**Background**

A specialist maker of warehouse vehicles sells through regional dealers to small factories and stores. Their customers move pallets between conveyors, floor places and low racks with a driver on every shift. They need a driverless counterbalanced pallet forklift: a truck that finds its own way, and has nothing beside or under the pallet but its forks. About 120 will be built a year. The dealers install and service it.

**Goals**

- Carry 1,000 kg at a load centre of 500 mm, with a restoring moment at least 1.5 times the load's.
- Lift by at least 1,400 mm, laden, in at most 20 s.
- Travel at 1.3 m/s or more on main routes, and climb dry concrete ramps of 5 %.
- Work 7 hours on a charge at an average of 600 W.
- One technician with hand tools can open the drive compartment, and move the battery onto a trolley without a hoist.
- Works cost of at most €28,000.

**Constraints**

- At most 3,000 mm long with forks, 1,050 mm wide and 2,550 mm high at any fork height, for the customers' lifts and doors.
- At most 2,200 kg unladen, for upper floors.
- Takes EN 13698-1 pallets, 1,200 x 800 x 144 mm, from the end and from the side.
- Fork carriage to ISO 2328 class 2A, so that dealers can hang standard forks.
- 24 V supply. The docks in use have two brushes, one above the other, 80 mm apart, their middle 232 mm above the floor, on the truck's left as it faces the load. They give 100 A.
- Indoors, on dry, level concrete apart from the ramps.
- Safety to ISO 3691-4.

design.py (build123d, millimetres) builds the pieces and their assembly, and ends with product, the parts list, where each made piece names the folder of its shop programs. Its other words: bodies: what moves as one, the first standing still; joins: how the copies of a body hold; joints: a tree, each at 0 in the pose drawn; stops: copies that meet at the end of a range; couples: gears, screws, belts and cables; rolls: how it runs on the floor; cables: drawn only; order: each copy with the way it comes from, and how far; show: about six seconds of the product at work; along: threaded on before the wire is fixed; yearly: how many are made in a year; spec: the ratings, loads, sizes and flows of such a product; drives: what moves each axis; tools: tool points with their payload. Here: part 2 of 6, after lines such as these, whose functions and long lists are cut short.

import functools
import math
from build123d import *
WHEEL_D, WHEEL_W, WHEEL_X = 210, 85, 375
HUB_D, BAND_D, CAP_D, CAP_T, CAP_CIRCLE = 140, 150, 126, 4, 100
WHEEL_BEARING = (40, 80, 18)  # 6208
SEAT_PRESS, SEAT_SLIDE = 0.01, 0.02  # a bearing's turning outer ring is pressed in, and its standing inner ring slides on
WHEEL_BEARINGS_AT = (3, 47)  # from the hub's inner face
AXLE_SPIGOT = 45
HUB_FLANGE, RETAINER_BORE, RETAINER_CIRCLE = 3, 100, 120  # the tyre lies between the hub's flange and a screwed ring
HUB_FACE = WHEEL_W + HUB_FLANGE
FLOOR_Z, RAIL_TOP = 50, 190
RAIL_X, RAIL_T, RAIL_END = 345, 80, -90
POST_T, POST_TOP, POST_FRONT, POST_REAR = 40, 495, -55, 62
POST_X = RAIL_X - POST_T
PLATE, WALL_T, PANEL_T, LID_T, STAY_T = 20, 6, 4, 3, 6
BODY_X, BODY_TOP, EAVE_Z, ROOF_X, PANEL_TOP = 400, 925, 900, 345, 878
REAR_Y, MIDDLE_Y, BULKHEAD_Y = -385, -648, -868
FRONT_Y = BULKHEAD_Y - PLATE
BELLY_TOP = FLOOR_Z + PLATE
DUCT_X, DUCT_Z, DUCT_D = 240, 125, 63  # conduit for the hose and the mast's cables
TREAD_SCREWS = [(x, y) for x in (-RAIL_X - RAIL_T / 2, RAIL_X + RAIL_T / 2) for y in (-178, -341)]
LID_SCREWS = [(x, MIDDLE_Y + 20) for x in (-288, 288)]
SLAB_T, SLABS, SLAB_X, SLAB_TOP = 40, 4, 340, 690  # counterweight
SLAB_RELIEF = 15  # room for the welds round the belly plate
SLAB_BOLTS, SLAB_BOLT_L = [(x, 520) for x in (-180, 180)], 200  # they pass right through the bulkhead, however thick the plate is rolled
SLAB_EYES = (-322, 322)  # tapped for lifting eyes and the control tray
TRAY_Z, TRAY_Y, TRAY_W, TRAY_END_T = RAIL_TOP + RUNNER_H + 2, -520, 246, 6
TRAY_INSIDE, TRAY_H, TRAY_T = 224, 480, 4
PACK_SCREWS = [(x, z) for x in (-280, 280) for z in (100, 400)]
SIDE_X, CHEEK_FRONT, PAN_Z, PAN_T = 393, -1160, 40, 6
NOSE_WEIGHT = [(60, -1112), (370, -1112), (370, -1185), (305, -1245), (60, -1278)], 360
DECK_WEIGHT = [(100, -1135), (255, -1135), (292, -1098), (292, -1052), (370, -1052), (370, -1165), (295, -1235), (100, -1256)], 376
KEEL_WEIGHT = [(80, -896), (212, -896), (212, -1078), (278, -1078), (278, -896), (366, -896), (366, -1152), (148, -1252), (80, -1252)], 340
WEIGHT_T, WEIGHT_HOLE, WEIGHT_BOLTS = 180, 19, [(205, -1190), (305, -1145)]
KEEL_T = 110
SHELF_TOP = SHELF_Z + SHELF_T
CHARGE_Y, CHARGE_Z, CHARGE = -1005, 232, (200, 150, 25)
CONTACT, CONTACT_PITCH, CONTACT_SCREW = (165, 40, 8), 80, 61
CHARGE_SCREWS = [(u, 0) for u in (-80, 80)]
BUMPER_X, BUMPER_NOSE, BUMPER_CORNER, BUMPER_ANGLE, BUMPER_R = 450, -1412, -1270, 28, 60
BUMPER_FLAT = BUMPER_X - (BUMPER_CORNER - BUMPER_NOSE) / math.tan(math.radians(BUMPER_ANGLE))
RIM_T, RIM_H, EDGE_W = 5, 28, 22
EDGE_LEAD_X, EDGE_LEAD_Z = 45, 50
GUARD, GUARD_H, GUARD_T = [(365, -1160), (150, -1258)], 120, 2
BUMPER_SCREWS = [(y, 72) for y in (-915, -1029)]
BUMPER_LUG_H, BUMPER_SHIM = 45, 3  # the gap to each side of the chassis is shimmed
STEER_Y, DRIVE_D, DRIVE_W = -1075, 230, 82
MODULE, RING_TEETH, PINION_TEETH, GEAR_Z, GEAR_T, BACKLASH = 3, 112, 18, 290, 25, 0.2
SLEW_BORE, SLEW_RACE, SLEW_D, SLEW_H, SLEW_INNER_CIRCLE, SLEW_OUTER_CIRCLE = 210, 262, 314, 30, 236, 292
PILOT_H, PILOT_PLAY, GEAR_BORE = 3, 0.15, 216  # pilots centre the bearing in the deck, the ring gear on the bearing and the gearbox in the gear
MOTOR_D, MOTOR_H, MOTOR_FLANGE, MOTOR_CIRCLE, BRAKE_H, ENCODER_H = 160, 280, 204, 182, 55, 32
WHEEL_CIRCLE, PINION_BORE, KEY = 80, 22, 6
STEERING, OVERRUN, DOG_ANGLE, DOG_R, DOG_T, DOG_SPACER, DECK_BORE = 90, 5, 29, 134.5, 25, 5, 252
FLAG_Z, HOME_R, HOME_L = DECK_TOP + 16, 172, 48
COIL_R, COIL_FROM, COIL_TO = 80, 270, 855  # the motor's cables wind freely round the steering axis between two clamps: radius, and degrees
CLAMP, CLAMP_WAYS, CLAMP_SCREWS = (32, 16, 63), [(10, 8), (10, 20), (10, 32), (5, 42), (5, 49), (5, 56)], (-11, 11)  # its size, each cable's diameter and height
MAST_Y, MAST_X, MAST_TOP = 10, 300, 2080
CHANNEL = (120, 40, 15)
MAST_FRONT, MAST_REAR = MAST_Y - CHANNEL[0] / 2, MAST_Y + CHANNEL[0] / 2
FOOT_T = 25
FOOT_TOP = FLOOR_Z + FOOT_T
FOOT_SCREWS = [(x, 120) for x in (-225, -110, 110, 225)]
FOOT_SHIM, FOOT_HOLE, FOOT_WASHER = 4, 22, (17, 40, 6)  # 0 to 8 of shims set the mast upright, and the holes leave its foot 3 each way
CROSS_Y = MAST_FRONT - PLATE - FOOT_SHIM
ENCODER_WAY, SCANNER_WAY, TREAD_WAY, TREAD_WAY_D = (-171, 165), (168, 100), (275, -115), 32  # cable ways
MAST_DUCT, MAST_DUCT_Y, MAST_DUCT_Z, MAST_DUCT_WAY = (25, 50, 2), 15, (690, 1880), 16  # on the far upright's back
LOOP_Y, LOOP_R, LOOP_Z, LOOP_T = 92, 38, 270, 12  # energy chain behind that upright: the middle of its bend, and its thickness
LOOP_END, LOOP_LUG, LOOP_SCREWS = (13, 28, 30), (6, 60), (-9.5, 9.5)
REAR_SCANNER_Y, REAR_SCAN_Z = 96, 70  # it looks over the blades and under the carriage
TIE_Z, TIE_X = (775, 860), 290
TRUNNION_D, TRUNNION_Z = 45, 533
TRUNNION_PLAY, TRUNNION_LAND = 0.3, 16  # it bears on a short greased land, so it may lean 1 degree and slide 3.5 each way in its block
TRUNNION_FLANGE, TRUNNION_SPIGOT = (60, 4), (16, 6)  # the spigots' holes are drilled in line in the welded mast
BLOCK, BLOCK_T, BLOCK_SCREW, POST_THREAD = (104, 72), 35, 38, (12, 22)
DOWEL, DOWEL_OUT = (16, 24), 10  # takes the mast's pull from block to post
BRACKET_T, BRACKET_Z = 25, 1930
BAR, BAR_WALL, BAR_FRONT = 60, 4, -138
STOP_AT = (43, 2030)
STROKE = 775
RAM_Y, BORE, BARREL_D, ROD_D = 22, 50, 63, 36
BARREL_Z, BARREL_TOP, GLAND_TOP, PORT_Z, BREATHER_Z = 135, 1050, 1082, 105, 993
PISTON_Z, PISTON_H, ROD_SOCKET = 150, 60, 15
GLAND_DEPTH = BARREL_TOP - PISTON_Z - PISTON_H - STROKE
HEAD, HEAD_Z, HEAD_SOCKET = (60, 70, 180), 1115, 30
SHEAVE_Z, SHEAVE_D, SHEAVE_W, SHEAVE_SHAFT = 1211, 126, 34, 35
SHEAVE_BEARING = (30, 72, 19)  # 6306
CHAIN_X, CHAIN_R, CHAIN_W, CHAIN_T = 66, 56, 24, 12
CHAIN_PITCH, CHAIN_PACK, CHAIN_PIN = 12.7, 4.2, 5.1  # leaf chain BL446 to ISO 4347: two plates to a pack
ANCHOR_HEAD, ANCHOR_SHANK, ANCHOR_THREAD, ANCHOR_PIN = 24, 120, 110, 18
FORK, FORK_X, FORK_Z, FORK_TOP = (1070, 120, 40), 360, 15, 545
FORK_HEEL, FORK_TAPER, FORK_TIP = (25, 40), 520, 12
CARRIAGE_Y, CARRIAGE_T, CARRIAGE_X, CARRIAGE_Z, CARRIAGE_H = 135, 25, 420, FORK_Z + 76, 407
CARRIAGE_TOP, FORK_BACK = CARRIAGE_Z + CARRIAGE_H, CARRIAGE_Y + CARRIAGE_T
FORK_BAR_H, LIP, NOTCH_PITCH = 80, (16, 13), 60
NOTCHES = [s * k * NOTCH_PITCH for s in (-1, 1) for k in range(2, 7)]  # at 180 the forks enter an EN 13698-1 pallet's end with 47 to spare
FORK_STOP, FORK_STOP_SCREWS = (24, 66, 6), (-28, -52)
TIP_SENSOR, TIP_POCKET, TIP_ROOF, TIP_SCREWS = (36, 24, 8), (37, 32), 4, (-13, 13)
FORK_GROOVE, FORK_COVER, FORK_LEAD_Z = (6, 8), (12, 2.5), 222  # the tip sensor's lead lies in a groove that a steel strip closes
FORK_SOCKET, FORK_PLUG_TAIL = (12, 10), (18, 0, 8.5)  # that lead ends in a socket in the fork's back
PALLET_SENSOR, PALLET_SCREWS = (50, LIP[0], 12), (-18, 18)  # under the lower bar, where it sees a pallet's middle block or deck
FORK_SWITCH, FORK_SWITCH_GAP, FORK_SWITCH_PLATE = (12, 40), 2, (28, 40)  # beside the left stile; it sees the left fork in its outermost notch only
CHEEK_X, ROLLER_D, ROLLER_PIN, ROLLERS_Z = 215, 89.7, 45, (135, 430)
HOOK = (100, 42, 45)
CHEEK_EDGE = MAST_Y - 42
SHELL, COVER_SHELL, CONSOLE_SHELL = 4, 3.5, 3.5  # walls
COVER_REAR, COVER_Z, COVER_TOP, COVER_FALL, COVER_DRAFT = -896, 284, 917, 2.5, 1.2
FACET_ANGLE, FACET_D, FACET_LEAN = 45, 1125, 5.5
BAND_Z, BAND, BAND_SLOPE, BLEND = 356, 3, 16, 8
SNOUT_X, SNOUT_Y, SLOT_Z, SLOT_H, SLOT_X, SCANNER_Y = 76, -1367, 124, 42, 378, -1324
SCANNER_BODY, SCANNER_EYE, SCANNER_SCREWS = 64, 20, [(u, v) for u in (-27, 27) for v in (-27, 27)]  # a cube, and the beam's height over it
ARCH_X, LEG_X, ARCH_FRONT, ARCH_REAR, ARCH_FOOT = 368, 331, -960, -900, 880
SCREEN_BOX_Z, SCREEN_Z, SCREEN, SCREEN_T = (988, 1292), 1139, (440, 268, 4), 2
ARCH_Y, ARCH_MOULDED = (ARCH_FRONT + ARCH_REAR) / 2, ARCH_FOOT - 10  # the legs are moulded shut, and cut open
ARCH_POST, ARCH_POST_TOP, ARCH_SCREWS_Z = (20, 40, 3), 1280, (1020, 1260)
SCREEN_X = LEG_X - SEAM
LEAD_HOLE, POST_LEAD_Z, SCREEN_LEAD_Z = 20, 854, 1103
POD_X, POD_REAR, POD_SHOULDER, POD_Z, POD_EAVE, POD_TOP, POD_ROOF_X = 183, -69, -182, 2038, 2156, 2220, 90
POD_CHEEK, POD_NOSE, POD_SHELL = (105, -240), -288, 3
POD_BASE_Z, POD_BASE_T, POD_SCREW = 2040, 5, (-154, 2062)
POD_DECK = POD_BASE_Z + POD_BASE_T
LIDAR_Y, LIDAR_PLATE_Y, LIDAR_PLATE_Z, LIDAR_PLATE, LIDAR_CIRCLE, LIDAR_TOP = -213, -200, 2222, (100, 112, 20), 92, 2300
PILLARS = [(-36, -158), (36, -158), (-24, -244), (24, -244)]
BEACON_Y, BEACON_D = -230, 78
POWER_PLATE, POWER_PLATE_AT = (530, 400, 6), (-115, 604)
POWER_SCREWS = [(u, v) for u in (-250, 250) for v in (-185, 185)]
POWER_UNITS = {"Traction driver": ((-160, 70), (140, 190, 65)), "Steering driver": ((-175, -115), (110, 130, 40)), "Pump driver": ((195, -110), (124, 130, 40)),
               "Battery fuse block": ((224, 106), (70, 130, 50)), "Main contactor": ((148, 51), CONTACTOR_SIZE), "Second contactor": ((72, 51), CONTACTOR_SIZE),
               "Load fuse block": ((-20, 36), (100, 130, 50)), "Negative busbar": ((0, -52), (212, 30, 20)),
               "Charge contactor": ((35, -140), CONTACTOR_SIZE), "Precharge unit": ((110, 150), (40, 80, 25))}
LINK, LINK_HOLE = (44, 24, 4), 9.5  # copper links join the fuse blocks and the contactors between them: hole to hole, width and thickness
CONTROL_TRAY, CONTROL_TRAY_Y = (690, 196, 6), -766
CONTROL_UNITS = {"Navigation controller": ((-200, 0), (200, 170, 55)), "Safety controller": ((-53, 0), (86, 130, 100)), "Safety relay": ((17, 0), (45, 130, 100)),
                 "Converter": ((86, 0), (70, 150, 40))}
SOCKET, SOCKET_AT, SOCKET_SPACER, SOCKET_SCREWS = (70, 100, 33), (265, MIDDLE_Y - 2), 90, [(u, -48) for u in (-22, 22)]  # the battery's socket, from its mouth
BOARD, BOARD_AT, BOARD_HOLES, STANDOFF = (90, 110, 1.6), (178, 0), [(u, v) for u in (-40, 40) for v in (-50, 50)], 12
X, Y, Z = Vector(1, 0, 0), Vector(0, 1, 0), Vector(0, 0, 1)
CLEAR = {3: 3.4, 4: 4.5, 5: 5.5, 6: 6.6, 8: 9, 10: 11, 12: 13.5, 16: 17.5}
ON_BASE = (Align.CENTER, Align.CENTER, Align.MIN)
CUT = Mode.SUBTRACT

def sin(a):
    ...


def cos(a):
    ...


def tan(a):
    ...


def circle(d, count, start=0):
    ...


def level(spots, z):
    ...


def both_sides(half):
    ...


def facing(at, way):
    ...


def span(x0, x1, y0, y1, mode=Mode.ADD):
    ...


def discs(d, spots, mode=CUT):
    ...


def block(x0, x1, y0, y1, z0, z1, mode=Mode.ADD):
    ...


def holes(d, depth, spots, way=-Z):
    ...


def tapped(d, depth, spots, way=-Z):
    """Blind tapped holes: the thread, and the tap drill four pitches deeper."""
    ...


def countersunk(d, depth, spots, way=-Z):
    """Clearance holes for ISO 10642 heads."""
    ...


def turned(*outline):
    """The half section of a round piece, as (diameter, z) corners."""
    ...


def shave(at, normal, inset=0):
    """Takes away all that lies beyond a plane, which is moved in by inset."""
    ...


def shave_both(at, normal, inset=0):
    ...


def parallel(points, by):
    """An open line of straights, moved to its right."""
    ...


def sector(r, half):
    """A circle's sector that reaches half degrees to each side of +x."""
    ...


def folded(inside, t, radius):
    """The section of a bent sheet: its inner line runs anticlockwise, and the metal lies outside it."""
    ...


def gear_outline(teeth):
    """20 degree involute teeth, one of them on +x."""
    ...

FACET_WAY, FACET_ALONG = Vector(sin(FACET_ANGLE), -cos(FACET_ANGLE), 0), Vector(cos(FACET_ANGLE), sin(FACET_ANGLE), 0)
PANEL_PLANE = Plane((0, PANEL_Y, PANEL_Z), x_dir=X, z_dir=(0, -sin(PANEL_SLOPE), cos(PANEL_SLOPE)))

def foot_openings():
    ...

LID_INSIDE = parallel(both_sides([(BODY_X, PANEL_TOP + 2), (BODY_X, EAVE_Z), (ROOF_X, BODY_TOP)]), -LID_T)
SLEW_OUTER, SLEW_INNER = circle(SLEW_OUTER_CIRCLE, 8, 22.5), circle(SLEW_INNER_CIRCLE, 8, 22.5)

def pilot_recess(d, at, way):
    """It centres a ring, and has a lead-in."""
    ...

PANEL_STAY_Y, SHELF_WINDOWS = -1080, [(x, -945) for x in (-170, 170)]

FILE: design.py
def make_panel_stay():
    """Rises from the shelf behind the button panel; drawn in (y, z)"""
    back = PANEL_PLANE.offset(-CONSOLE_SHELL - STAY_T)
    top, knee = back.from_local_coords((0, 16, 0)), back.from_local_coords((0, -38, 0))
    knee += (knee - top) * ((SHELF_TOP + STAY_T - knee.Z) / (knee.Z - top.Z))
    with BuildPart() as stay:
        extrude(folded([(top.Y, top.Z), (knee.Y, knee.Z), (PANEL_STAY_Y, knee.Z)], STAY_T, STAY_T), 13, both=True)
        holes(5, STAY_T, [(back.origin.Y, back.origin.Z, 0)], Vector(back.z_dir.Y, back.z_dir.Z, 0))
    return stay.part


def make_tread_plate():
    with BuildPart() as plate:
        with BuildSketch():
            Polygon(*both_sides([(BODY_X + 5, REAR_Y + 2), (BODY_X + 5, -100), (POST_X - 3, -100), (POST_X - 3, CROSS_Y - 2)]), align=None)
            discs(CLEAR[10], TREAD_SCREWS)
            discs(TREAD_WAY_D, [TREAD_WAY])
        extrude(amount=PANEL_T)
    return plate.part


def make_lid():
    with BuildPart() as lid:
        extrude(Plane.XZ.offset(-REAR_Y - 4) * folded(LID_INSIDE, LID_T, 3), REAR_Y + 4 - FRONT_Y - 2)
        holes(CLEAR[10], LID_T, level(LID_SCREWS, BODY_TOP))
    return lid.part


def make_counterweight_slab():
    """Counterweight; it stands on two feet, at which the weld between belly plate and bulkhead is left out"""
    with BuildPart() as slab:
        with BuildSketch():
            notch = [(DUCT_X - 40, BELLY_TOP + SLAB_RELIEF), (DUCT_X - 40, DUCT_Z + 40), (DUCT_X + 40, DUCT_Z + 40), (DUCT_X + 40, BELLY_TOP)]
            Polygon(*both_sides([*notch, (SLAB_X - SLAB_RELIEF, BELLY_TOP), (SLAB_X, BELLY_TOP + SLAB_RELIEF), (SLAB_X, SLAB_TOP)]), align=None)
        extrude(amount=SLAB_T)
        holes(18, SLAB_T, level(SLAB_BOLTS, SLAB_T))
        tapped(12, 22, [(x, SLAB_TOP, SLAB_T / 2) for x in SLAB_EYES], -Y)
    return slab.part


def weight_plan(outline, room):
    with BuildSketch() as plan:
        Polygon(*outline[::-1], align=None)
        discs(room, [(0, STEER_Y)])
    return plan.sketch


def make_nose_weight():
    """Hangs under a corner of the drive deck, and carries a keel weight"""
    with BuildPart() as weight:
        extrude(weight_plan(*NOSE_WEIGHT), WEIGHT_T / 2, both=True)
        for s in (-1, 1):
            tapped(16, 42, level(WEIGHT_BOLTS, s * WEIGHT_T / 2), -s * Z)
    return weight.part


def make_deck_weight():
    """Stands on the deck over a nose weight"""
    with BuildPart() as weight:
        extrude(weight_plan(*DECK_WEIGHT), WEIGHT_T / 2, both=True)
        holes(WEIGHT_HOLE, WEIGHT_T, level(WEIGHT_BOLTS, WEIGHT_T / 2))
    return weight.part


def make_keel_weight():
    """Lies round the drive wheel under a nose weight, with a slot for hose and cables; it is countersunk in both faces, to serve either side"""
    with BuildPart() as weight:
        extrude(weight_plan(*KEEL_WEIGHT), KEEL_T / 2, both=True)
        for s in (-1, 1):
            countersunk(16, KEEL_T, level(WEIGHT_BOLTS, s * KEEL_T / 2), -s * Z)
    return weight.part


# Bumper

def bumper_line(out=0):
    """The middle of the rim, anticlockwise."""
    half = [(BUMPER_X, FRONT_Y + 3), (BUMPER_X, BUMPER_CORNER), (BUMPER_FLAT, BUMPER_NOSE)]
    return parallel(both_sides(half)[::-1], out)


def bumper_band(inner, outer):
    return folded(bumper_line(inner), outer - inner, BUMPER_R + inner)


def make_bumper_pan():
    along = lambda s, d, gap: (s * (BUMPER_FLAT + d * cos(BUMPER_ANGLE) - gap * sin(BUMPER_ANGLE)), BUMPER_NOSE + d * sin(BUMPER_ANGLE) + gap * cos(BUMPER_ANGLE))
    with BuildPart() as pan:
        with BuildSketch():
            with BuildLine():
                edge = bumper_line(-RIM_T / 2)
                FilletPolyline(*edge, radius=BUMPER_R - RIM_T / 2)
                Polyline(edge[-1], *both_sides([(330, edge[0][1]), (330, GUARD[0][1]), (GUARD[1][0] - 4, GUARD[1][1] + 12)]), edge[0])
            make_face()
            for s in (-1, 1):
                with Locations(along(s, 88, 39)):
                    RectangleRounded(80, 38, 12, rotation=s * BUMPER_ANGLE, mode=CUT)
                with Locations(along(s, 190, 17)):
                    SlotOverall(70, 10, rotation=s * BUMPER_ANGLE, mode=CUT)
                with Locations((s * 420, -985)):
                    SlotOverall(34, 14, rotation=90, mode=CUT)
        extrude(amount=-PAN_T)
        holes(5, PAN_T, [(u, SCANNER_Y + v, 0) for u, v in SCANNER_SCREWS])
        holes(6, PAN_T, [(skirt_stay_place(s) * Pos(SKIRT_STAY_SCREW, 0, -PAN_Z)).position for s in (-1, 1)])
    return pan.part


def make_bumper_rim():
    with BuildPart() as rim:
        extrude(bumper_band(-RIM_T / 2, RIM_T / 2), RIM_H)
        holes(6, RIM_T, [(EDGE_LEAD_X, BUMPER_NOSE - RIM_T / 2, EDGE_LEAD_Z - PAN_Z + PAN_T)], Y)
    return rim.part


def make_slot_guard():
    """Closes the scanner's slot toward the drive wheel"""
    with BuildPart() as guard:
        extrude(folded(both_sides(GUARD)[::-1], GUARD_T, GUARD_T), GUARD_H)
    return guard.part


def make_bumper_lug():
    with BuildPart() as lug:
        with BuildSketch():
            span(CHEEK_FRONT, FRONT_Y - 6, PAN_Z, PAN_Z + BUMPER_LUG_H)
            with Locations(*BUMPER_SCREWS):
                SlotCenterToCenter(6, CLEAR[10], mode=CUT)
        extrude(amount=PAN_T)
    return lug.part


def make_bumper_shim():
    """Drops over a screw between lug and chassis; leaves of 1 are packed to suit, and drawn as one"""
    with BuildPart() as shim:
        with BuildSketch():
            span(-18, 18, -20, PAN_Z + BUMPER_LUG_H - BUMPER_SCREWS[0][1])
            with Locations((0, -15)):
                SlotCenterToCenter(30, CLEAR[10], rotation=90, mode=CUT)
        extrude(amount=BUMPER_SHIM)
    return shim.part


def make_safety_edge():
    with BuildPart() as edge:
        extrude(bumper_band(RIM_T / 2 + 0.1, RIM_T / 2 + EDGE_W), RIM_H)
        fillet([e for e in edge.edges() if e.bounding_box().size.Z < 1 and Wire.make_polygon(bumper_line(), close=False).distance_to((e.center().X, e.center().Y, 0)) > EDGE_W - 5], 8)
    return edge.part


SKIRT_STAY_SCREW, TONGUE, COVER_HOOK_W = -26, 18, 20


def skirt_stay_place(side):
    """On the pan, behind the band's corner facet; x points out through the facet."""
    at = FACET_WAY * (FACET_D - 1 - SHELL - 0.1) + FACET_ALONG * -620
    return Pos(side * at.X, at.Y, PAN_Z) * Rot(0, 0, -90 + side * FACET_ANGLE)


def make_skirt_stay():
    """Bonded inside the skirt; the cover hooks over its tongue"""
    t = PANEL_T
    with BuildPart() as stay:
        extrude(Plane.XZ * folded([(-40, t), (-t, t), (-t, COVER_Z - PAN_Z + TONGUE)], t, t), 20, both=True)
        holes(CLEAR[6], t, [(SKIRT_STAY_SCREW, 0, t)])
    return stay.part


def make_cover_hook():
    """Bonded inside the cover's band; drawn out through the facet and up from the cover's lower edge"""
    wall = lambda z: (SHELL + 1.1 + (BAND - COVER_SHELL) / cos(FACET_LEAN) - z * tan(FACET_LEAN), z)
    back, throat, top = -PANEL_T - 1, TONGUE + 3, 50
    with BuildPart() as hook:
        with BuildSketch():
            Polygon(wall(throat), wall(top), (back - 7, top), (back - 7, 4), (back - 3, 4), (back, 9), (back, throat), align=None)
        extrude(amount=COVER_HOOK_W)
    return hook.part


# Load wheels, along z from the post's outer face or the hub's inner face

AXLE_SHOULDER = WHEEL_X - RAIL_X + WHEEL_BEARINGS_AT[0]
AXLE_SEAT_END = WHEEL_X - RAIL_X + WHEEL_BEARINGS_AT[1] + WHEEL_BEARING[2]
AXLE_THREAD, AXLE_END = (35, 1.5), AXLE_SEAT_END + 13
RETAINER_SCREWS = circle(RETAINER_CIRCLE, 6, 30)


def make_stub_axle():
    seat, thread = WHEEL_BEARING[0] - SEAT_SLIDE, AXLE_THREAD[0]
    with BuildPart() as axle:
        revolve(turned((0, -POST_T + 6), (AXLE_SPIGOT - 2.2, -POST_T + 6), (AXLE_SPIGOT - 0.2, -POST_T + 7), (AXLE_SPIGOT - 0.2, 0), (62, 0), (62, 10),
                       (50, 22), (50, AXLE_SHOULDER), (seat, AXLE_SHOULDER), (seat, AXLE_SEAT_END - 2), (seat - 2, AXLE_SEAT_END - 1),
                       (thread - 2.4, AXLE_SEAT_END - 1), (thread - 2.4, AXLE_SEAT_END + 2), (thread, AXLE_SEAT_END + 2),
                       (thread, AXLE_END - 1), (thread - 2, AXLE_END), (0, AXLE_END)))
    return axle.part


def make_wheel_hub():
    seat, (first, second) = WHEEL_BEARING[1] - SEAT_PRESS, WHEEL_BEARINGS_AT
    rim, floor = HUB_D + 0.08, HUB_FACE - CAP_T
    with BuildPart() as hub:
        revolve(turned((seat + 2, 0), (rim - 2, 0), (rim, 1), (rim, WHEEL_W),
                       (BAND_D, WHEEL_W), (BAND_D, HUB_FACE - 1), (BAND_D - 2, HUB_FACE), (CAP_D + 1, HUB_FACE), (CAP_D + 1, floor), (seat + 2, floor), (seat, floor - 1),
                       (seat, second), (seat - 8, second), (seat - 8, first + WHEEL_BEARING[2]), (seat, first + WHEEL_BEARING[2]), (seat, 1)))
        tapped(5, 12, level(circle(CAP_CIRCLE, 3, 30), floor))
        tapped(5, 12, level(RETAINER_SCREWS, 0), Z)
    return hub.part


def make_tyre_retainer():
    with BuildPart() as retainer:
        revolve(turned((RETAINER_BORE, 0), (BAND_D, 0), (BAND_D, CAP_T), (RETAINER_BORE, CAP_T)))
        holes(CLEAR[5], CAP_T, level(RETAINER_SCREWS, CAP_T))
    return retainer.part


def make_bearing_spacer():
    length = WHEEL_BEARINGS_AT[1] - WHEEL_BEARINGS_AT[0] - WHEEL_BEARING[2]
    with BuildPart() as spacer:
        revolve(turned((41.4, 0), (49, 0), (49, length), (41.4, length), (40.4, length - 0.5), (40.4, 0.5)))
    return spacer.part


def make_hub_cap():
    with BuildPart() as cap:
        Cylinder(CAP_D / 2, CAP_T, align=ON_BASE)
        holes(CLEAR[5], CAP_T, level(circle(CAP_CIRCLE, 3, 30), CAP_T))
    return cap.part


# Mast

def mast_channel():
    """Rolled channel, its back on y = 0; the rollers run between its flanges. Its corners are square"""
    w, h, wall = CHANNEL
    with BuildPart() as upright:
        with BuildSketch():
            span(-w / 2, w / 2, 0, h)
            span(-w / 2 + wall, w / 2 - wall, wall, h, CUT)
        extrude(amount=MAST_TOP - FOOT_TOP)
    return upright.part


def upright_with_stop(side):
    with BuildPart() as upright:
        add(mast_channel())
        holes(12, CHANNEL[2], [(side * (STOP_AT[0] - MAST_Y), 0, STOP_AT[1] - FOOT_TOP)], Y)
        holes(*TRUNNION_SPIGOT, [(0, 0, TRUNNION_Z - FOOT_TOP)], Y)
    return upright.part


def make_left_upright():
    return upright_with_stop(-1)


def make_right_upright():
    return upright_with_stop(1)


def make_mast_foot():
    with BuildPart() as foot:
        with BuildSketch():
            span(-MAST_X, MAST_X, MAST_FRONT, MAST_REAR)
            discs(BASE_SPIGOT[0] + 0.5, [(0, RAM_Y)])
            with Locations((0, REAR_SCANNER_Y)):
                RectangleRounded(SCANNER_BODY + 8, SCANNER_BODY + 6, 6, mode=CUT)
        extrude(amount=FOOT_T)
        tapped(5, 10, [(WIRE_AT[0] + u, MAST_Y, FOOT_T) for u in (-HEIGHT_ENCODER[1] / 2 + 8, HEIGHT_ENCODER[1] / 2 - 8)])
    return foot.part


REAR_SCANNER_TOP = REAR_SCAN_Z + SCANNER_EYE + SCANNER_BODY


def make_scanner_bridge():
    """Stands on the mast's foot behind the cylinder; the rear scanner hangs under it"""
    x, top, front, rear = SCANNER_BODY / 2 + 8, REAR_SCANNER_TOP, REAR_SCANNER_Y - 38, REAR_SCANNER_Y + 34
    with BuildPart() as bridge:
        extrude(Plane.XZ.offset(-rear) * folded([(x, FOOT_TOP), (x, top), (-x, top), (-x, FOOT_TOP)], STAY_T, STAY_T), rear - RAM_Y - 10)
        with BuildSketch(Plane.YZ):
            Polygon((RAM_Y + 10, FOOT_TOP), (MAST_REAR, FOOT_TOP), (MAST_REAR, top - 55), (rear, top - 25), (rear, top + STAY_T),
                    (front, top + STAY_T), (front, top - 25), (RAM_Y + 10, top - 55), align=None)
        extrude(amount=x + STAY_T, both=True, mode=Mode.INTERSECT)
        holes(5, STAY_T, [(u, REAR_SCANNER_Y + v, top + STAY_T) for u, v in SCANNER_SCREWS])
    return bridge.part


MAST_DUCT_X, LOOP_X = MAST_X + MAST_DUCT[0] / 2, MAST_X + LOOP_LUG[0] + LOOP_END[0] / 2
LOOP_ENDS = [(LOOP_X, LOOP_Y, LOOP_Z + STROKE + 15), (LOOP_X + 2 * LOOP_R, LOOP_Y, LOOP_Z + 15)]  # on the mast and on the carriage
MAST_DUCT_WAY_Z = LOOP_ENDS[0][2] + LOOP_END[2] + 40


def make_mast_duct():
    """Takes the pod's and the carriage's cables up the outside of the mast, away from the rollers"""
    w, d, wall = MAST_DUCT
    with BuildPart() as duct:
        with BuildSketch():
            RectangleRounded(w, d, 1.5 * wall)
            RectangleRounded(w - 2 * wall, d - 2 * wall, 0.5 * wall, mode=CUT)
        extrude(amount=MAST_DUCT_Z[1] - MAST_DUCT_Z[0])
        holes(MAST_DUCT_WAY, wall, [(0, d / 2, MAST_DUCT_WAY_Z - MAST_DUCT_Z[0])], -Y)
    return duct.part


def make_energy_chain_lug():
    """One on the upright and one on the carriage; drawn in (y, z) from the chain's middle"""
    t, length = LOOP_LUG
    with BuildPart() as lug:
        block(CARRIAGE_Y - LOOP_Y - length, CARRIAGE_Y - LOOP_Y, 0, LOOP_END[2], 0, t)
        holes(4, t, [(v, LOOP_END[2] / 2, t) for v in LOOP_SCREWS])
    return lug.part


def make_foot_tie():
    with BuildPart() as tie:
        with BuildSketch():
            span(-MAST_X, MAST_X, FLOOR_Z, RAIL_TOP)
            foot_openings()
        extrude(amount=PLATE)
        holes(16, PLATE, level(FOOT_SCREWS, PLATE))
    return tie.part


def make_foot_shim():
    """Drops over a screw between foot tie and cross plate; leaves of 0.5 and 1 are packed to suit, and drawn as one"""
    with BuildPart() as shim:
        with BuildSketch():
            span(-25, 25, -30, RAIL_TOP - FOOT_SCREWS[0][1])
            with Locations((0, -20)):
                SlotCenterToCenter(40, CLEAR[16], rotation=90, mode=CUT)
        extrude(amount=FOOT_SHIM)
    return shim.part


def make_middle_tie():
    with BuildPart() as tie:
        with BuildSketch():
            span(-TIE_X, TIE_X, *TIE_Z)
        extrude(amount=PLATE)
    return tie.part


FRONT_CHAIN_Y, REAR_CHAIN_Y = RAM_Y - CHAIN_R, RAM_Y + CHAIN_R


def make_anchor_plate():
    """Behind the middle tie: it takes both chains and steadies the barrel"""
    with BuildPart() as plate:
        with BuildSketch() as outline:
            span(-CHAIN_X - 34, CHAIN_X + 34, MAST_FRONT, FRONT_CHAIN_Y + 30)
            discs(BARREL_D + 35, [(0, RAM_Y)], Mode.ADD)
            fillet([v for v in outline.vertices() if abs(v.Y - FRONT_CHAIN_Y - 30) < 0.01], 5)
            discs(BARREL_D + 1, [(0, RAM_Y)])
        extrude(amount=PLATE)
        holes(16.5, PLATE, [(s * CHAIN_X, FRONT_CHAIN_Y, PLATE) for s in (-1, 1)])
    return plate.part


def make_trunnion():
    (flange, t), spigot, low = TRUNNION_FLANGE, TRUNNION_SPIGOT[0] - 0.1, 1 - TRUNNION_SPIGOT[1]
    middle, land, neck = POST_X + POST_T / 2 - MAST_X, TRUNNION_D - TRUNNION_PLAY, TRUNNION_D - 1
    first, last, end = middle - TRUNNION_LAND / 2, middle + TRUNNION_LAND / 2, middle + BLOCK_T / 2
    with BuildPart() as trunnion:
        revolve(turned((0, low), (spigot - 2, low), (spigot, low + 1), (spigot, 0), (flange, 0), (flange, t), (neck, t), (neck, first - 2), (land, first),
                       (land, last), (neck, last + 2), (neck, end), (neck - 2, end + 1), (25, end + 1), (25, end - 1), (0, end - 1)))
        tapped(10, 16, [(0, 0, end - 1)])
    return trunnion.part


def make_trunnion_block():
    low, top = POST_TOP - TRUNNION_Z, POST_TOP - TRUNNION_Z + BLOCK[1]
    spots = [(u, top, BLOCK_T / 2) for u in (-BLOCK_SCREW, BLOCK_SCREW)]
    with BuildPart() as bearing:
        block(-BLOCK[0] / 2, BLOCK[0] / 2, low, top, 0, BLOCK_T)
        holes(TRUNNION_D, BLOCK_T, [(0, 0, BLOCK_T)])
        with Locations((0, 0, 0), Pos(0, 0, BLOCK_T) * Rot(180, 0, 0)):
            Cone(TRUNNION_D / 2 + 0.5, TRUNNION_D / 2, 0.5, align=ON_BASE, mode=CUT)
        holes(CLEAR[12], BLOCK[1], spots, -Y)
        holes(20, 10, spots, -Y)
        holes(DOWEL[0] + 0.1, DOWEL_OUT + 1, [(0, low, BLOCK_T / 2)], Y)
    return bearing.part


BAR_Y, BAR_Z, BAR_WAY, BAR_WAY_X, BRACKET_WAY = BAR_FRONT + BAR / 2, MAST_TOP - BAR / 2, 24, 60, 36


def make_top_bracket():
    with BuildPart() as bracket:
        with BuildSketch():
            Polygon((MAST_REAR - 8, BRACKET_Z), (MAST_REAR - 8, MAST_TOP), (BAR_FRONT, MAST_TOP), (BAR_FRONT, MAST_TOP - BAR), (-12, BRACKET_Z), align=None)
        extrude(amount=BRACKET_T)
        holes(20, BRACKET_T, [(*STOP_AT, BRACKET_T)])
    return bracket.part


def make_far_top_bracket():
    """The pod's cable passes through it into the top bar"""
    with BuildPart() as bracket:
        add(make_top_bracket())
        holes(BRACKET_WAY, BRACKET_T, [(BAR_Y, BAR_Z, BRACKET_T)])
    return bracket.part


def make_top_bar():
    with BuildPart() as bar:
        with BuildSketch(Plane.YZ):
            RectangleRounded(BAR, BAR, 5)
            RectangleRounded(BAR - 2 * BAR_WALL, BAR - 2 * BAR_WALL, 1, mode=CUT)
        extrude(amount=MAST_X, both=True)
        holes(BAR_WAY, BAR_WALL, [(BAR_WAY_X, 0, BAR / 2)])  # cable way
    return bar.part


RADIO, RADIO_AT = (36, 90, 60), (108, -166)
BEACON_SCREWS = [(u, BEACON_Y + 14) for u in (-26, 26)]


def make_pod_base():
    x, t = POD_X - POD_SHELL - POD_BASE_T, POD_BASE_T
    with BuildPart() as base:
        extrude(Plane.XZ.offset(-BAR_FRONT) * folded([(-x, 36), (-x, t), (x, t), (x, 36)], t, t), 32)
        with BuildSketch():
            Polygon(*both_sides([(45, POD_NOSE + 13), (POD_CHEEK[0] - 4, POD_CHEEK[1] + 4), (x - 14, POD_SHOULDER - 6), (x - 14, BAR_FRONT)]), align=None)
        extrude(amount=t)
        holes(12, t, [(0, BEACON_Y, t)])
        holes(CLEAR[5], t, level(BEACON_SCREWS, t))
        for s in (-1, 1):
            holes(5, t, [(s * (x + t), POD_SCREW[0], POD_SCREW[1] - POD_BASE_Z)], -s * X)
        holes(5, t, [(RADIO_AT[0] + s * (RADIO[1] / 2 - 8), RADIO_AT[1], t) for s in (-1, 1)])
    return base.part


def make_lidar_pillar():
    length = LIDAR_PLATE_Z - POD_DECK
    with BuildPart() as pillar:
        Cylinder(8, length, align=ON_BASE)
        tapped(6, 14, [(0, 0, length)])
    return pillar.part


def make_lidar_plate():
    w, d, t = LIDAR_PLATE
    with BuildPart() as plate:
        with BuildSketch():
            with Locations((0, LIDAR_PLATE_Y)):
                RectangleRounded(w, d, 8)
        extrude(amount=t)
        holes(20, t, [(0, LIDAR_Y, t)])
        countersunk(6, t, level(PILLARS, t))
        tapped(4, 12, [(u, LIDAR_Y + v, t) for u, v in circle(LIDAR_CIRCLE, 3, 90)])
    return plate.part


# Lift cylinder, along z

BASE_SPIGOT, PORT_FLAT, PORT_THREAD = (40, FOOT_T - 1), 28, (16.66, 1.337)  # G3/8
PORT_SEAL = (17.3, 23.8, 2)  # bonded seal for G3/8
GLAND_THREAD, GLAND_THREAD_L = (56, 1.5), 22
MOUTH, MOUTH_CONE = 53, 15  # the seal passes thread and breather in a wider mouth, and a cone closes it to the bore
MOUTH_DEPTH = GLAND_DEPTH + (MOUTH - BORE) / 2 / tan(MOUTH_CONE)
WELD_ROOT, WELD_GROOVE = 52, 3.5  # a V through the whole wall, backed by the base's spigot and dressed flush


def make_cylinder_base():
    low, seat, top, spigot = -BASE_SPIGOT[1], BARREL_Z - FOOT_TOP, PISTON_Z - FOOT_TOP, BORE - 0.2
    port = (0, -PORT_FLAT, PORT_Z - FOOT_TOP)
    with BuildPart() as base:
        revolve(turned((0, low), (BASE_SPIGOT[0] - 2, low), (BASE_SPIGOT[0], low + 1), (BASE_SPIGOT[0], 0), (BARREL_D, 0), (BARREL_D, seat - WELD_GROOVE),
                       (WELD_ROOT, seat), (spigot, seat), (spigot, top - 1), (spigot - 2, top), (0, top)))
        tapped(12, 24, [(0, 0, low)], Z)
        holes(10, top - port[2], [(0, 0, top)])
        block(-20, 20, -PORT_FLAT, -40, port[2] - 15, port[2] + 15, CUT)
        holes(PORT_THREAD[0], 16, [port], Y)
        holes(15.25, PORT_FLAT + 6, [port], Y)
    return base.part


def make_cylinder_barrel():
    """Honed tube; the gland screws into its top."""
    length, thread = BARREL_TOP - BARREL_Z, GLAND_THREAD[0]
    with BuildPart() as barrel:
        revolve(turned((BORE, 0), (WELD_ROOT, 0), (BARREL_D, WELD_GROOVE), (BARREL_D, length), (thread, length), (thread, length - GLAND_THREAD_L),
                       (thread + 0.6, length - GLAND_THREAD_L), (thread + 0.6, length - GLAND_THREAD_L - 4), (thread - 1.6, length - GLAND_THREAD_L - 4),
                       (MOUTH, length - GLAND_THREAD_L - 6), (MOUTH, length - GLAND_DEPTH), (BORE, length - MOUTH_DEPTH)))
        holes(8, 9, [(-BARREL_D / 2, 0, BREATHER_Z - BARREL_Z)], X)
    return barrel.part


WIPER, WIPER_LIP = (ROD_D, 44, 7), (41, 2.5)  # the wiper snaps into a groove behind the gland's lip: its bore and thickness


def make_cylinder_gland():
    """Its pilot fits the barrel's mouth; its slimmer nose stops the piston and leaves the breather open."""
    top, thread, bore, pilot = GLAND_TOP - BARREL_TOP, GLAND_THREAD[0], ROD_D + 0.1, BREATHER_Z + 8 - BARREL_TOP
    with BuildPart() as gland:
        revolve(turned((bore + 2, -GLAND_DEPTH), (BORE - 4, -GLAND_DEPTH), (BORE - 2, 1 - GLAND_DEPTH), (BORE - 2, pilot), (MOUTH - 0.1, pilot + 3),
                       (MOUTH - 0.1, 0.5 - GLAND_THREAD_L), (thread, 2 - GLAND_THREAD_L),
                       (thread, -4), (thread - 2.4, -4), (thread - 2.4, 0), (BARREL_D, 0), (BARREL_D, top - 1), (BARREL_D - 2, top), (WIPER_LIP[0] + 1, top),
                       (WIPER_LIP[0], top - 0.5), (WIPER_LIP[0], top - WIPER_LIP[1]), (WIPER[1], top - WIPER_LIP[1]),
                       (WIPER[1], top - WIPER[2]), (bore, top - WIPER[2]), (bore, 1 - GLAND_DEPTH)))
        holes(5, 6, level(circle(54, 2), top))  # for a pin spanner
    return gland.part


SEAL, SEAL_AT, GUIDE, GUIDES_AT = (42, 8), 6, (46.9, 10), (20, 42)  # groove bottoms and widths


def make_piston():
    d = BORE - 0.5
    grooves = [(SEAL[0], SEAL_AT, SEAL[1]), *[(GUIDE[0], z, GUIDE[1]) for z in GUIDES_AT]]
    with BuildPart() as piston:
        revolve(turned((25, 0), (d - 2, 0), (d, 1), *[p for g, z, w in grooves for p in ((d, z), (g, z), (g, z + w), (d, z + w))], (d, PISTON_H - 1),
                       (d - 2, PISTON_H), (ROD_D + 1.05, PISTON_H), (ROD_D + 0.05, PISTON_H - 0.5), (ROD_D + 0.05, PISTON_H - ROD_SOCKET),
                       (CLEAR[16], PISTON_H - ROD_SOCKET), (CLEAR[16], 19), (25, 19)))
    return piston.part


ROD_Z = PISTON_Z + PISTON_H - ROD_SOCKET
ROD_L = HEAD_Z + HEAD_SOCKET - ROD_Z
ROD_RING, ROD_GROOVE = (31, 2.5), (32, 5, 8.4)  # O-ring in the piston's socket; its groove's diameter, from and to
ROD_NECK = (32, HEAD_Z - 16 - ROD_Z, HEAD_Z - 6 - ROD_Z)  # under the crosshead; it never enters the wiper


def make_piston_rod():
    grooves = [p for d, low, high in (ROD_GROOVE, ROD_NECK) for p in ((ROD_D, low), (d, low), (d, high), (ROD_D, high))]
    with BuildPart() as rod:
        revolve(turned((0, 0), (ROD_D - 2, 0), (ROD_D, 1), *grooves, (ROD_D, ROD_L - 1), (ROD_D - 2, ROD_L), (0, ROD_L)))
        tapped(16, 30, [(0, 0, 0)], Z)
    return rod.part


HEAD_WINDOW, HEAD_RECESS, HEAD_MARK_Z = (44, 60, 26), (160, 8), 140

def make_crosshead():
    w, d, h = HEAD
    shaft = SHEAVE_Z - HEAD_Z
    with BuildPart() as head:
        with BuildSketch():
            RectangleRounded(w, d, 3)
        extrude(amount=h)
        holes(SHEAVE_SHAFT, w, [(w / 2, 0, shaft)], -X)
        holes(ROD_D + 0.05, HEAD_SOCKET, [(0, 0, 0)], Z)
        with Locations((0, 0, 0)):
            Cone(ROD_D / 2 + 0.525, ROD_D / 2 + 0.025, 0.5, align=ON_BASE, mode=CUT)
        with Locations(facing((w / 2, 0, shaft), -X)):
            Cone(SHEAVE_SHAFT / 2 + 0.5, SHEAVE_SHAFT / 2, 0.5, align=ON_BASE, mode=CUT)
        with BuildSketch(Plane.XZ.offset(d / 2)):
            with Locations((0, shaft)):
                RectangleRounded(*HEAD_WINDOW[:2], 7)
        extrude(amount=-HEAD_WINDOW[2], mode=CUT)
        with BuildSketch(Plane.XZ.offset(d / 2)):
            with Locations((0, h / 2)):
                RectangleRounded(HEAD_WINDOW[0], HEAD_RECESS[0], 7)
        extrude(amount=-HEAD_RECESS[1], mode=CUT)
        holes(8, d / 2, [(0, d / 2, shaft), (0, d / 2, HEAD_SOCKET / 2)], -Y)  # set screws
        tapped(8, 12, [(0, HEAD_RECESS[1] - d / 2, HEAD_MARK_Z)], Y)
        tapped(16, 20, [(0, 0, h)])  # for a lifting eye
    return head.part


JOURNAL_X = CHAIN_X - SHEAVE_BEARING[2] / 2
SHAFT_END = JOURNAL_X + SHEAVE_BEARING[2] - 0.5


def make_sheave_shaft():
    seat = SHEAVE_BEARING[0] - SEAT_SLIDE
    half = [(SHEAVE_SHAFT - 0.05, JOURNAL_X - 0.5), (SHEAVE_SHAFT - 1.05, JOURNAL_X), (seat, JOURNAL_X), (seat, SHAFT_END - 1), (seat - 2, SHAFT_END), (0, SHAFT_END)]
    with BuildPart() as shaft:
        revolve(turned(*[(d, -z) for d, z in half[::-1]], *half))
        for s in (-1, 1):
            tapped(8, 18, [(0, 0, s * SHAFT_END)], -s * Z)
    return shaft.part


CIRCLIP = (75, 2.65)  # groove for DIN 472 72


def make_sheave():
    """About its middle plane; the bearing goes in from +z."""
    w, seat, b, tread, lane = SHEAVE_W / 2, SHEAVE_BEARING[1] - SEAT_PRESS, SHEAVE_BEARING[2] / 2, 2 * CHAIN_R - CHAIN_T, CHAIN_W / 2 + 1
    with BuildPart() as sheave:
        revolve(turned((seat - 8, -w), (SHEAVE_D - 2, -w), (SHEAVE_D, 1 - w), (SHEAVE_D, -lane), (tread, -lane), (tread, lane), (SHEAVE_D, lane),
                       (SHEAVE_D, w - 1), (SHEAVE_D - 2, w), (seat + 14, w), (seat + 14, w - 2), (seat + 1, w - 2), (seat, w - 2.5), (seat, b + CIRCLIP[1]),
                       (CIRCLIP[0], b + CIRCLIP[1]), (CIRCLIP[0], b), (seat, b), (seat, -b), (seat - 8, -b)))
    return sheave.part


def make_shaft_washer():
    with BuildPart() as washer:
        revolve(turned((CLEAR[8], 0), (42, 0), (42, 7), (40, 8), (CLEAR[8], 8)))
        countersunk(8, 8, [(0, 0, 8)])
    return washer.part


def end_washer(d, screw):
    with BuildPart() as washer:
        Cylinder(d / 2, PANEL_T, align=ON_BASE)
        holes(CLEAR[screw], PANEL_T, [(0, 0, PANEL_T)])
    return washer.part


def make_base_washer():
    return end_washer(56, 12)


def make_pinion_washer():
    return end_washer(34, 8)


ANCHOR_SLOT = (CHAIN_PACK + 0.2, 13)


def make_chain_anchor():
    """The shank points down from z = 0; the two packs of the chain's last link are pinned in the slots."""
    with BuildPart() as anchor:
        revolve(turned((0, -ANCHOR_SHANK), (13, -ANCHOR_SHANK), (16, 1.5 - ANCHOR_SHANK), (16, 0), (26, 0), (28, 1), (28, ANCHOR_HEAD - 1), (26, ANCHOR_HEAD), (0, ANCHOR_HEAD)))
        for s in (-1, 1):
            block(s * CHAIN_PACK - ANCHOR_SLOT[0] / 2, s * CHAIN_PACK + ANCHOR_SLOT[0] / 2, -15, 15, ANCHOR_HEAD - ANCHOR_SLOT[1], ANCHOR_HEAD, CUT)
        shave_both((CHAIN_W / 2, 0, 0), X)  # flats for a spanner
        holes(CHAIN_PIN, 30, [(15, 0, ANCHOR_PIN)], -X)
    return anchor.part


# Carriage and forks

def make_fork_bar():
    """Drawn as the upper bar, its lip's top on y = 0 and the forks' side on z = 0."""
    with BuildPart() as bar:
        with BuildSketch():
            span(-CARRIAGE_X, CARRIAGE_X, -FORK_BAR_H, 0)
            with Locations(*[(x, 0) for x in NOTCHES]):
                Rectangle(20, 2 * 10, mode=CUT)
        extrude(amount=CARRIAGE_T)
        block(-CARRIAGE_X, CARRIAGE_X, -LIP[1], 0, LIP[0], CARRIAGE_T, CUT)  # square lip
        tapped(4, 10, [(x, 0, LIP[0] / 2) for x in PALLET_SCREWS], -Y)
        for s in (-1, 1):
            tapped(8, 16, [(s * CARRIAGE_X, v, CARRIAGE_T / 2) for v in FORK_STOP_SCREWS], -s * X)
    return bar.part


def make_fork_stop():
    """Closes the groove behind the upper lip, so that no fork slides off the bar's end (ISO 3691-1)"""
    w, h, t = FORK_STOP
    with BuildPart() as stop:
        block(-w / 2, w / 2, -h, 0, 0, t)
        countersunk(8, t, [(0, v, t) for v in FORK_STOP_SCREWS])
    return stop.part


STILE_H = CARRIAGE_H - 2 * FORK_BAR_H
STILE_W, INNER_STILE_X = 30, 325
INNER_STILE_T = 8  # the forks' plugs and coiled leads pass between it and the forks' backs


def stile(t):
    with BuildPart() as bar:
        block(-STILE_W / 2, STILE_W / 2, 0, t, 0, STILE_H)
    return bar.part


def make_carriage_stile():
    return stile(CARRIAGE_T)


def make_inner_stile():
    return stile(INNER_STILE_T)


FORK_SWITCH_AT = (STILE_W - CARRIAGE_X + FORK_SWITCH_PLATE[0] / 2, 330)


def make_fork_switch_plate():
    """Welded to the left stile's inner side; the switch's nuts stay clear of the forks' backs"""
    with BuildPart() as plate:
        with BuildSketch():
            Rectangle(*FORK_SWITCH_PLATE)
            discs(FORK_SWITCH[0] + 0.5, [(0, 0)])
        extrude(amount=INNER_STILE_T)
    return plate.part


def make_carriage_cheek():
    low, top = CARRIAGE_Z + LIP[1] + 5, CARRIAGE_TOP - LIP[1] - 10
    with BuildPart() as cheek:
        with BuildSketch():
            Polygon((CARRIAGE_Y, low), (CARRIAGE_Y, top), (CHEEK_EDGE, top), (CHEEK_EDGE, FOOT_TOP + 1), (MAST_Y + 42, FOOT_TOP + 1), (MAST_Y + 75, low), align=None)
        extrude(amount=CARRIAGE_T)
        holes(ROLLER_PIN + 0.4, CARRIAGE_T, [(MAST_Y, z, CARRIAGE_T) for z in ROLLERS_Z])  # for the rollers' weld-in pins
    return cheek.part


LUG_SEAT = CARRIAGE_Z + FORK_BAR_H
WIRE_AT, HEIGHT_ENCODER = (-150, 59), (110, 106, 60)
CARRIAGE_BOX, CARRIAGE_BOX_Y, LUG_WAY, LUG_WAY_D = (36, 76, 36), 125, (60, 120), 16


def make_chain_lug():
    """Lies on the lower bar between the cheeks, and takes both chains"""
    with BuildPart() as lug:
        with BuildSketch():
            Polygon(*both_sides([(CHEEK_X, FORK_BACK), (CHEEK_X, REAR_CHAIN_Y - 28), (48, REAR_CHAIN_Y - 28), (28, REAR_CHAIN_Y - 2)]), align=None)
        extrude(amount=CARRIAGE_T)
        holes(16.5, CARRIAGE_T, [(s * CHAIN_X, REAR_CHAIN_Y, CARRIAGE_T) for s in (-1, 1)])
        holes(6, CARRIAGE_T, [(*WIRE_AT, CARRIAGE_T)])
        holes(5, CARRIAGE_T, [(v, CARRIAGE_BOX_Y, CARRIAGE_T) for _, v in unit_screws((0, 0), CARRIAGE_BOX)])
        holes(LUG_WAY_D, CARRIAGE_T, [(*LUG_WAY, CARRIAGE_T)])
    return lug.part


FORK_END = FORK[2] + FORK[0]


def fork_underside(y):
    return max(y - FORK_END + FORK_TAPER, 0) * (FORK[2] - FORK_TIP) / FORK_TAPER


def fork_profile(inset, top):
    """The fork seen from its side, drawn in (y, z): its back on y = 0 and its underside on z = 0, both moved in by inset."""
    t = FORK[2]
    with BuildSketch() as profile:
        Polygon((inset, inset), (FORK_END - FORK_TAPER, inset), (FORK_END, t - FORK_TIP + inset), (FORK_END, t), (t, t), (t, top), (inset, top), align=None)
        for corner, radius in zip((Vector(t, t), Vector(0, 0)), (FORK_HEEL[0], FORK_HEEL[1] - inset)):
            fillet(profile.vertices().sort_by_distance(corner)[0], radius)
    return profile.sketch


TIP_SENSOR_AT = (0, FORK_END - TIP_POCKET[1], FORK[2] - TIP_ROOF - TIP_SENSOR[2] / 2)
FORK_SOCKET_AT = (0, 0, FORK_LEAD_Z - FORK_Z)


def fork_skin(size, top):
    """A band along the middle of the fork's underside and back, from the sensor's pocket up to top."""
    w, deep = size
    with BuildPart() as band:
        extrude(Plane.YZ * (fork_profile(0, top) - fork_profile(deep, top)), w / 2, both=True)
        shave(TIP_SENSOR_AT, Y)
    return band.part


def make_fork_cover():
    """The fork's maker welds it in flush before hardening; the lead is drawn through behind it"""
    return fork_skin(FORK_COVER, FORK_SOCKET_AT[2] - FORK_SOCKET[0] / 2 - 1)


def make_fork():
    """Bought forged, with its hooks. The sensor's pocket and its lead's groove lie on the side that is in compression"""
    with BuildPart() as fork:
        extrude(Plane.YZ * fork_profile(0, FORK_TOP - FORK_Z), FORK[1] / 2, both=True)
        shave_both((FORK[1] / 2 - 14, FORK_END, 0), (70, 14, 0))
        add(fork_skin(FORK_GROOVE, FORK_SOCKET_AT[2]), mode=CUT)
        add(make_fork_cover(), mode=CUT)
        block(-TIP_POCKET[0] / 2, TIP_POCKET[0] / 2, TIP_SENSOR_AT[1], FORK_END, 0, FORK[2] - TIP_ROOF, CUT)
        holes(3, 8, [(x, *TIP_SENSOR_AT[1:]) for x in TIP_SCREWS], -Y)
        holes(FORK_SOCKET[0], FORK_SOCKET[1] + 2, [FORK_SOCKET_AT], Y)
    return fork.part


HOOK_PLAY, HOOK_NOSE, HOOK_BEVEL = 0.5, 12, 15


def make_fork_hook():
    """Drawn as the upper hook: welded to the fork's back at y = 0, it rests on the lip at z = 0."""
    w, d, h = HOOK
    with BuildPart() as hook:
        block(-w / 2, w / 2, -d, 0, -HOOK_NOSE, h - HOOK_NOSE)
        block(-w / 2, w / 2, -LIP[0] - HOOK_PLAY, 0, -HOOK_NOSE, 0, CUT)
        shave((0, -d, h - HOOK_NOSE - HOOK_BEVEL), (0, -1, 1))
        holes(10, h, [(0, -LIP[0] / 2 - 1, h - HOOK_NOSE)])
    return hook.part


# Steering gears and stop

GEAR_FIXTURE = circle(296, 4)  # holes by which it is held down for milling and hobbing


def make_ring_gear():
    with BuildPart() as gear:
        extrude(gear_outline(RING_TEETH), GEAR_T)
        holes(GEAR_BORE, GEAR_T, [(0, 0, GEAR_T)])
        pilot_recess(SLEW_RACE, (0, 0, GEAR_T), -Z)
        holes(CLEAR[8], GEAR_T, level(SLEW_INNER, GEAR_T))
        holes(CLEAR[6], GEAR_T, level(GEAR_FIXTURE, GEAR_T))
    return gear.part


KEYWAY = PINION_BORE / 2 + 2.8


def make_steering_pinion():
    with BuildPart() as pinion:
        extrude(gear_outline(PINION_TEETH), GEAR_T)
        holes(PINION_BORE, GEAR_T, [(0, 0, GEAR_T)])
        with Locations((0, 0, GEAR_T)):
            Cone(PINION_BORE / 2, PINION_BORE / 2 + 0.5, 0.5, align=(Align.CENTER, Align.CENTER, Align.MAX), mode=CUT)
        block(0, KEYWAY, -KEY / 2, KEY / 2, 0, GEAR_T, CUT)
    return pinion.part


DOG_SCREWS, FLAG_SCREWS = [SLEW_INNER[0], SLEW_INNER[-1]], (-14, 14)


def make_stop_dog():
    """Screwed to the slewing bearing's inner ring; it meets the steps in the deck's bore just past full lock."""
    with BuildPart() as dog:
        with BuildSketch():
            add(sector(DOG_R, DOG_ANGLE))
            discs(SLEW_BORE + 2, [(0, 0)])
        extrude(amount=DOG_T)
        holes(CLEAR[8], DOG_T, level(DOG_SCREWS, DOG_T))
    return dog.part


def make_home_flag():
    """Screwed to the traction motor; it lies over the home sensor when the wheel is straight."""
    with BuildPart() as flag:
        extrude(Plane.XZ * folded([(PANEL_T, 60), (PANEL_T, PANEL_T), (HOME_R + 8 - MOTOR_D / 2 - 4, PANEL_T)], PANEL_T, PANEL_T), 24, both=True)
        holes(CLEAR[6], PANEL_T, [(PANEL_T, v, 42) for v in FLAG_SCREWS], -X)
    return flag.part


BRAKE_CIRCLE = 94


def make_clamp_arm():
    """Screwed to the top of the traction brake; it carries the steering head's cable clamp."""
    with BuildPart() as arm:
        with BuildSketch():
            Polygon((-8, -56), (10, -56), (COIL_R + CLAMP[0] / 2 + 2, -10), (COIL_R + CLAMP[0] / 2 + 2, 10), (10, 56), (-8, 56), align=None)
            discs(66, [(0, 0)])
        extrude(amount=STAY_T)
        holes(CLEAR[5], STAY_T, level(circle(BRAKE_CIRCLE, 2, 90), STAY_T))
        holes(5, STAY_T, [(COIL_R + u, 0, STAY_T) for u in CLAMP_SCREWS])
    return arm.part


# Battery tray: its ends are the plates that show in the body's sides

def make_battery_tray_end():
    w, h = TRAY_W / 2, PANEL_TOP - 2 - TRAY_Z
    with BuildPart() as end:
        with BuildSketch() as outline:
            span(-w, w, 0, h)
            fillet(outline.vertices().group_by(Axis.Y)[-1], 22)
            discs(28, [(0, h - 28)])
        extrude(amount=TRAY_END_T)
    return end.part


def make_battery_tray():
    """The floor and one side"""
    w = TRAY_INSIDE / 2
    with BuildPart() as tray:
        extrude(Plane.YZ * folded([(-w, TRAY_H), (-w, TRAY_T), (w + TRAY_T, TRAY_T)], TRAY_T, TRAY_T), BODY_X - TRAY_END_T, both=True)
        holes(CLEAR[8], TRAY_T, [(x, -w - TRAY_T, z) for x, z in PACK_SCREWS], Y)
    return tray.part


def make_battery_tray_side():
    """Stands on the tray's floor"""
    with BuildPart() as side:
        with BuildSketch():
            span(TRAY_END_T - BODY_X, BODY_X - TRAY_END_T, TRAY_T, TRAY_H)
        extrude(amount=TRAY_T)
    return side.part


# Screen box

SCREEN_BOX_H, VESA = SCREEN_BOX_Z[1] - SCREEN_BOX_Z[0], circle(100 * math.sqrt(2), 4, 45)  # VESA 100
SCREEN_DEPTH = ARCH_REAR - ARCH_FRONT - 4


def make_screen_panel():
    """Its face on y = 0, its middle at the screen's."""
    x, low = SCREEN_X - SCREEN_T, SCREEN_BOX_Z[0] - SCREEN_Z
    with BuildPart() as front:
        extrude(Plane.XY.offset(low) * folded([(-x, SCREEN_DEPTH), (-x, SCREEN_T), (x, SCREEN_T), (x, SCREEN_DEPTH)], SCREEN_T, SCREEN_T), SCREEN_BOX_H - 2.5)
        with BuildSketch(Plane.XZ):
            RectangleRounded(SCREEN[0] - 18, SCREEN[1] - 18, 3)
        extrude(amount=-SCREEN_T, mode=CUT)
        holes(CLEAR[4], 2 * SCREEN_X, [(-SCREEN_X, ARCH_Y - ARCH_FRONT, z - SCREEN_Z) for z in ARCH_SCREWS_Z], X)
        holes(LEAD_HOLE, 2 * SCREEN_X, [(-SCREEN_X, ARCH_Y - ARCH_FRONT, SCREEN_LEAD_Z - SCREEN_Z)], X)
    return front.part


def make_screen_back():
    """Its inner face on y = 0; the folded edges close the box above and below."""
    low, top = SCREEN_BOX_Z[0] - SCREEN_Z + SCREEN_T, SCREEN_BOX_Z[1] - SCREEN_Z - SCREEN_T - 3
    with BuildPart() as back:
        extrude(Plane.YZ * folded([(SCREEN_T - SCREEN_DEPTH, low), (0, low), (0, top), (SCREEN_T - SCREEN_DEPTH, top)], SCREEN_T, SCREEN_T), SCREEN_X - 2 * SCREEN_T - 0.5, both=True)
        holes(CLEAR[4], SCREEN_T, [(u, 0, v) for u, v in VESA], Y)
    return back.part


# Charging contacts, about the block's middle, z pointing out of the truck

CONTACT_SINK = CONTACT[2] - 0.5  # a dock's brush runs up the bevel and onto the plates
CHARGE_BEVEL, CHARGE_GROOVE, CHARGE_GROOVES, CHARGE_NOTCH_X = 6, 3, (-6, 6), 78
CONTACT_ROWS = (-CONTACT_PITCH / 2, CONTACT_PITCH / 2)
SLEEVE_BORE, SLEEVE_D, SLEEVE_HOLE, SLEEVE_FLANGE, SLEEVE_PLAY = 8.5, 18, 19, (24, 4), 0.3


def make_charging_block():
    w, h, t = CHARGE
    with BuildPart() as body:
        with BuildSketch():
            RectangleRounded(w, h, 14)
        extrude(amount=t)
        chamfer(body.edges().group_by(Axis.Z)[-1], CHARGE_BEVEL)
        with BuildSketch(Plane.XY.offset(t)):
            with Locations(*[(0, v) for v in CONTACT_ROWS]):
                RectangleRounded(CONTACT[0] + 0.6, CONTACT[1] + 0.6, 5.3)
        extrude(amount=-CONTACT_SINK, mode=CUT)
        with BuildSketch(Plane.XY.offset(t)):
            with Locations(*[(0, v) for v in CHARGE_GROOVES]):
                Rectangle(w, CHARGE_GROOVE)
            with GridLocations(2 * CHARGE_NOTCH_X, h, 2, 2):
                SlotCenterToCenter(2 * CHARGE_BEVEL, CHARGE_GROOVE, rotation=90)
        extrude(amount=-CHARGE_GROOVE, mode=CUT)
        holes(SLEEVE_HOLE, t, [(-CONTACT_SCREW, v, t) for v in CONTACT_ROWS])
        holes(8, t, [(CONTACT_SCREW, v, t) for v in CONTACT_ROWS])
        tapped(6, 16, level(CHARGE_SCREWS, 0), Z)
    return body.part


def make_charging_plate():
    with BuildPart() as plate:
        with BuildSketch():
            RectangleRounded(*CONTACT[:2], 5)
        extrude(amount=CONTACT[2])
        countersunk(8, CONTACT[2], [(s * CONTACT_SCREW, 0, CONTACT[2]) for s in (-1, 1)])
    return plate.part


def make_terminal_sleeve():
    """Carries the current from the plate's back to the lug, so that the screw clamps metal only; its flange stays clear of the block"""
    (flange, t), top = SLEEVE_FLANGE, SLEEVE_FLANGE[1] + SLEEVE_PLAY + CHARGE[2] - CONTACT_SINK
    with BuildPart() as sleeve:
        revolve(turned((SLEEVE_BORE, 0), (flange, 0), (flange, t), (SLEEVE_D, t), (SLEEVE_D, top - 0.3), (SLEEVE_D - 0.6, top), (SLEEVE_BORE, top)))
    return sleeve.part


# Plates for the electrics

EAR_T = 5


def unit_screws(at, size):
    """A unit is held by a screw at each end of its foot; a bar's foot lies across."""
    u, v = (size[0] / 2 - 8, 0) if size[0] > 2 * size[1] else (0, size[1] / 2 - 8)
    return [(at[0] + s * u, at[1] + s * v) for s in (-1, 1)]


def make_power_plate():
    w, h, t = POWER_PLATE
    with BuildPart() as plate:
        with BuildSketch():
            RectangleRounded(w, h, 8)
            discs(CLEAR[6], POWER_SCREWS)
            discs(24, [(SLAB_BOLTS[0][0] - POWER_PLATE_AT[0], SLAB_BOLTS[0][1] - POWER_PLATE_AT[1])])
        extrude(amount=t)
        holes(5, t, level([p for at, size in POWER_UNITS.values() for p in unit_screws(at, size)], t))
    return plate.part


LINK_HOLES = [(0, 0), (-LINK[0], 0)]


def make_power_link():
    length, w, t = LINK
    with BuildPart() as link:
        with BuildSketch():
            with Locations((-length / 2, 0)):
                SlotCenterToCenter(length, w)
            discs(LINK_HOLE, LINK_HOLES)
        extrude(amount=t)
    return link.part


CONTROL_SCREWS = [(x, BULKHEAD_Y + SLAB_T * (k + 0.5) - CONTROL_TRAY_Y) for x in SLAB_EYES for k in (0, SLABS - 1)]
BOARD_SPOTS = [(BOARD_AT[0] + u, BOARD_AT[1] + v) for u, v in BOARD_HOLES]


def make_control_tray():
    w, h, t = CONTROL_TRAY
    with BuildPart() as tray:
        with BuildSketch():
            RectangleRounded(w, h, 8)
            discs(CLEAR[12], CONTROL_SCREWS[::2])
            with Locations(*CONTROL_SCREWS[1::2]):
                SlotCenterToCenter(12, CLEAR[12], rotation=90, mode=CUT)  # for the scatter of the slabs' thickness
        extrude(amount=t)
        holes(5, t, level([p for at, size in CONTROL_UNITS.values() for p in unit_screws(at, size)], t))
        holes(3, t, level(BOARD_SPOTS, t))
        holes(6, t, [(SOCKET_AT[0] + u, SOCKET_AT[1] + v - CONTROL_TRAY_Y, t) for u, v in SOCKET_SCREWS])
    return tray.part
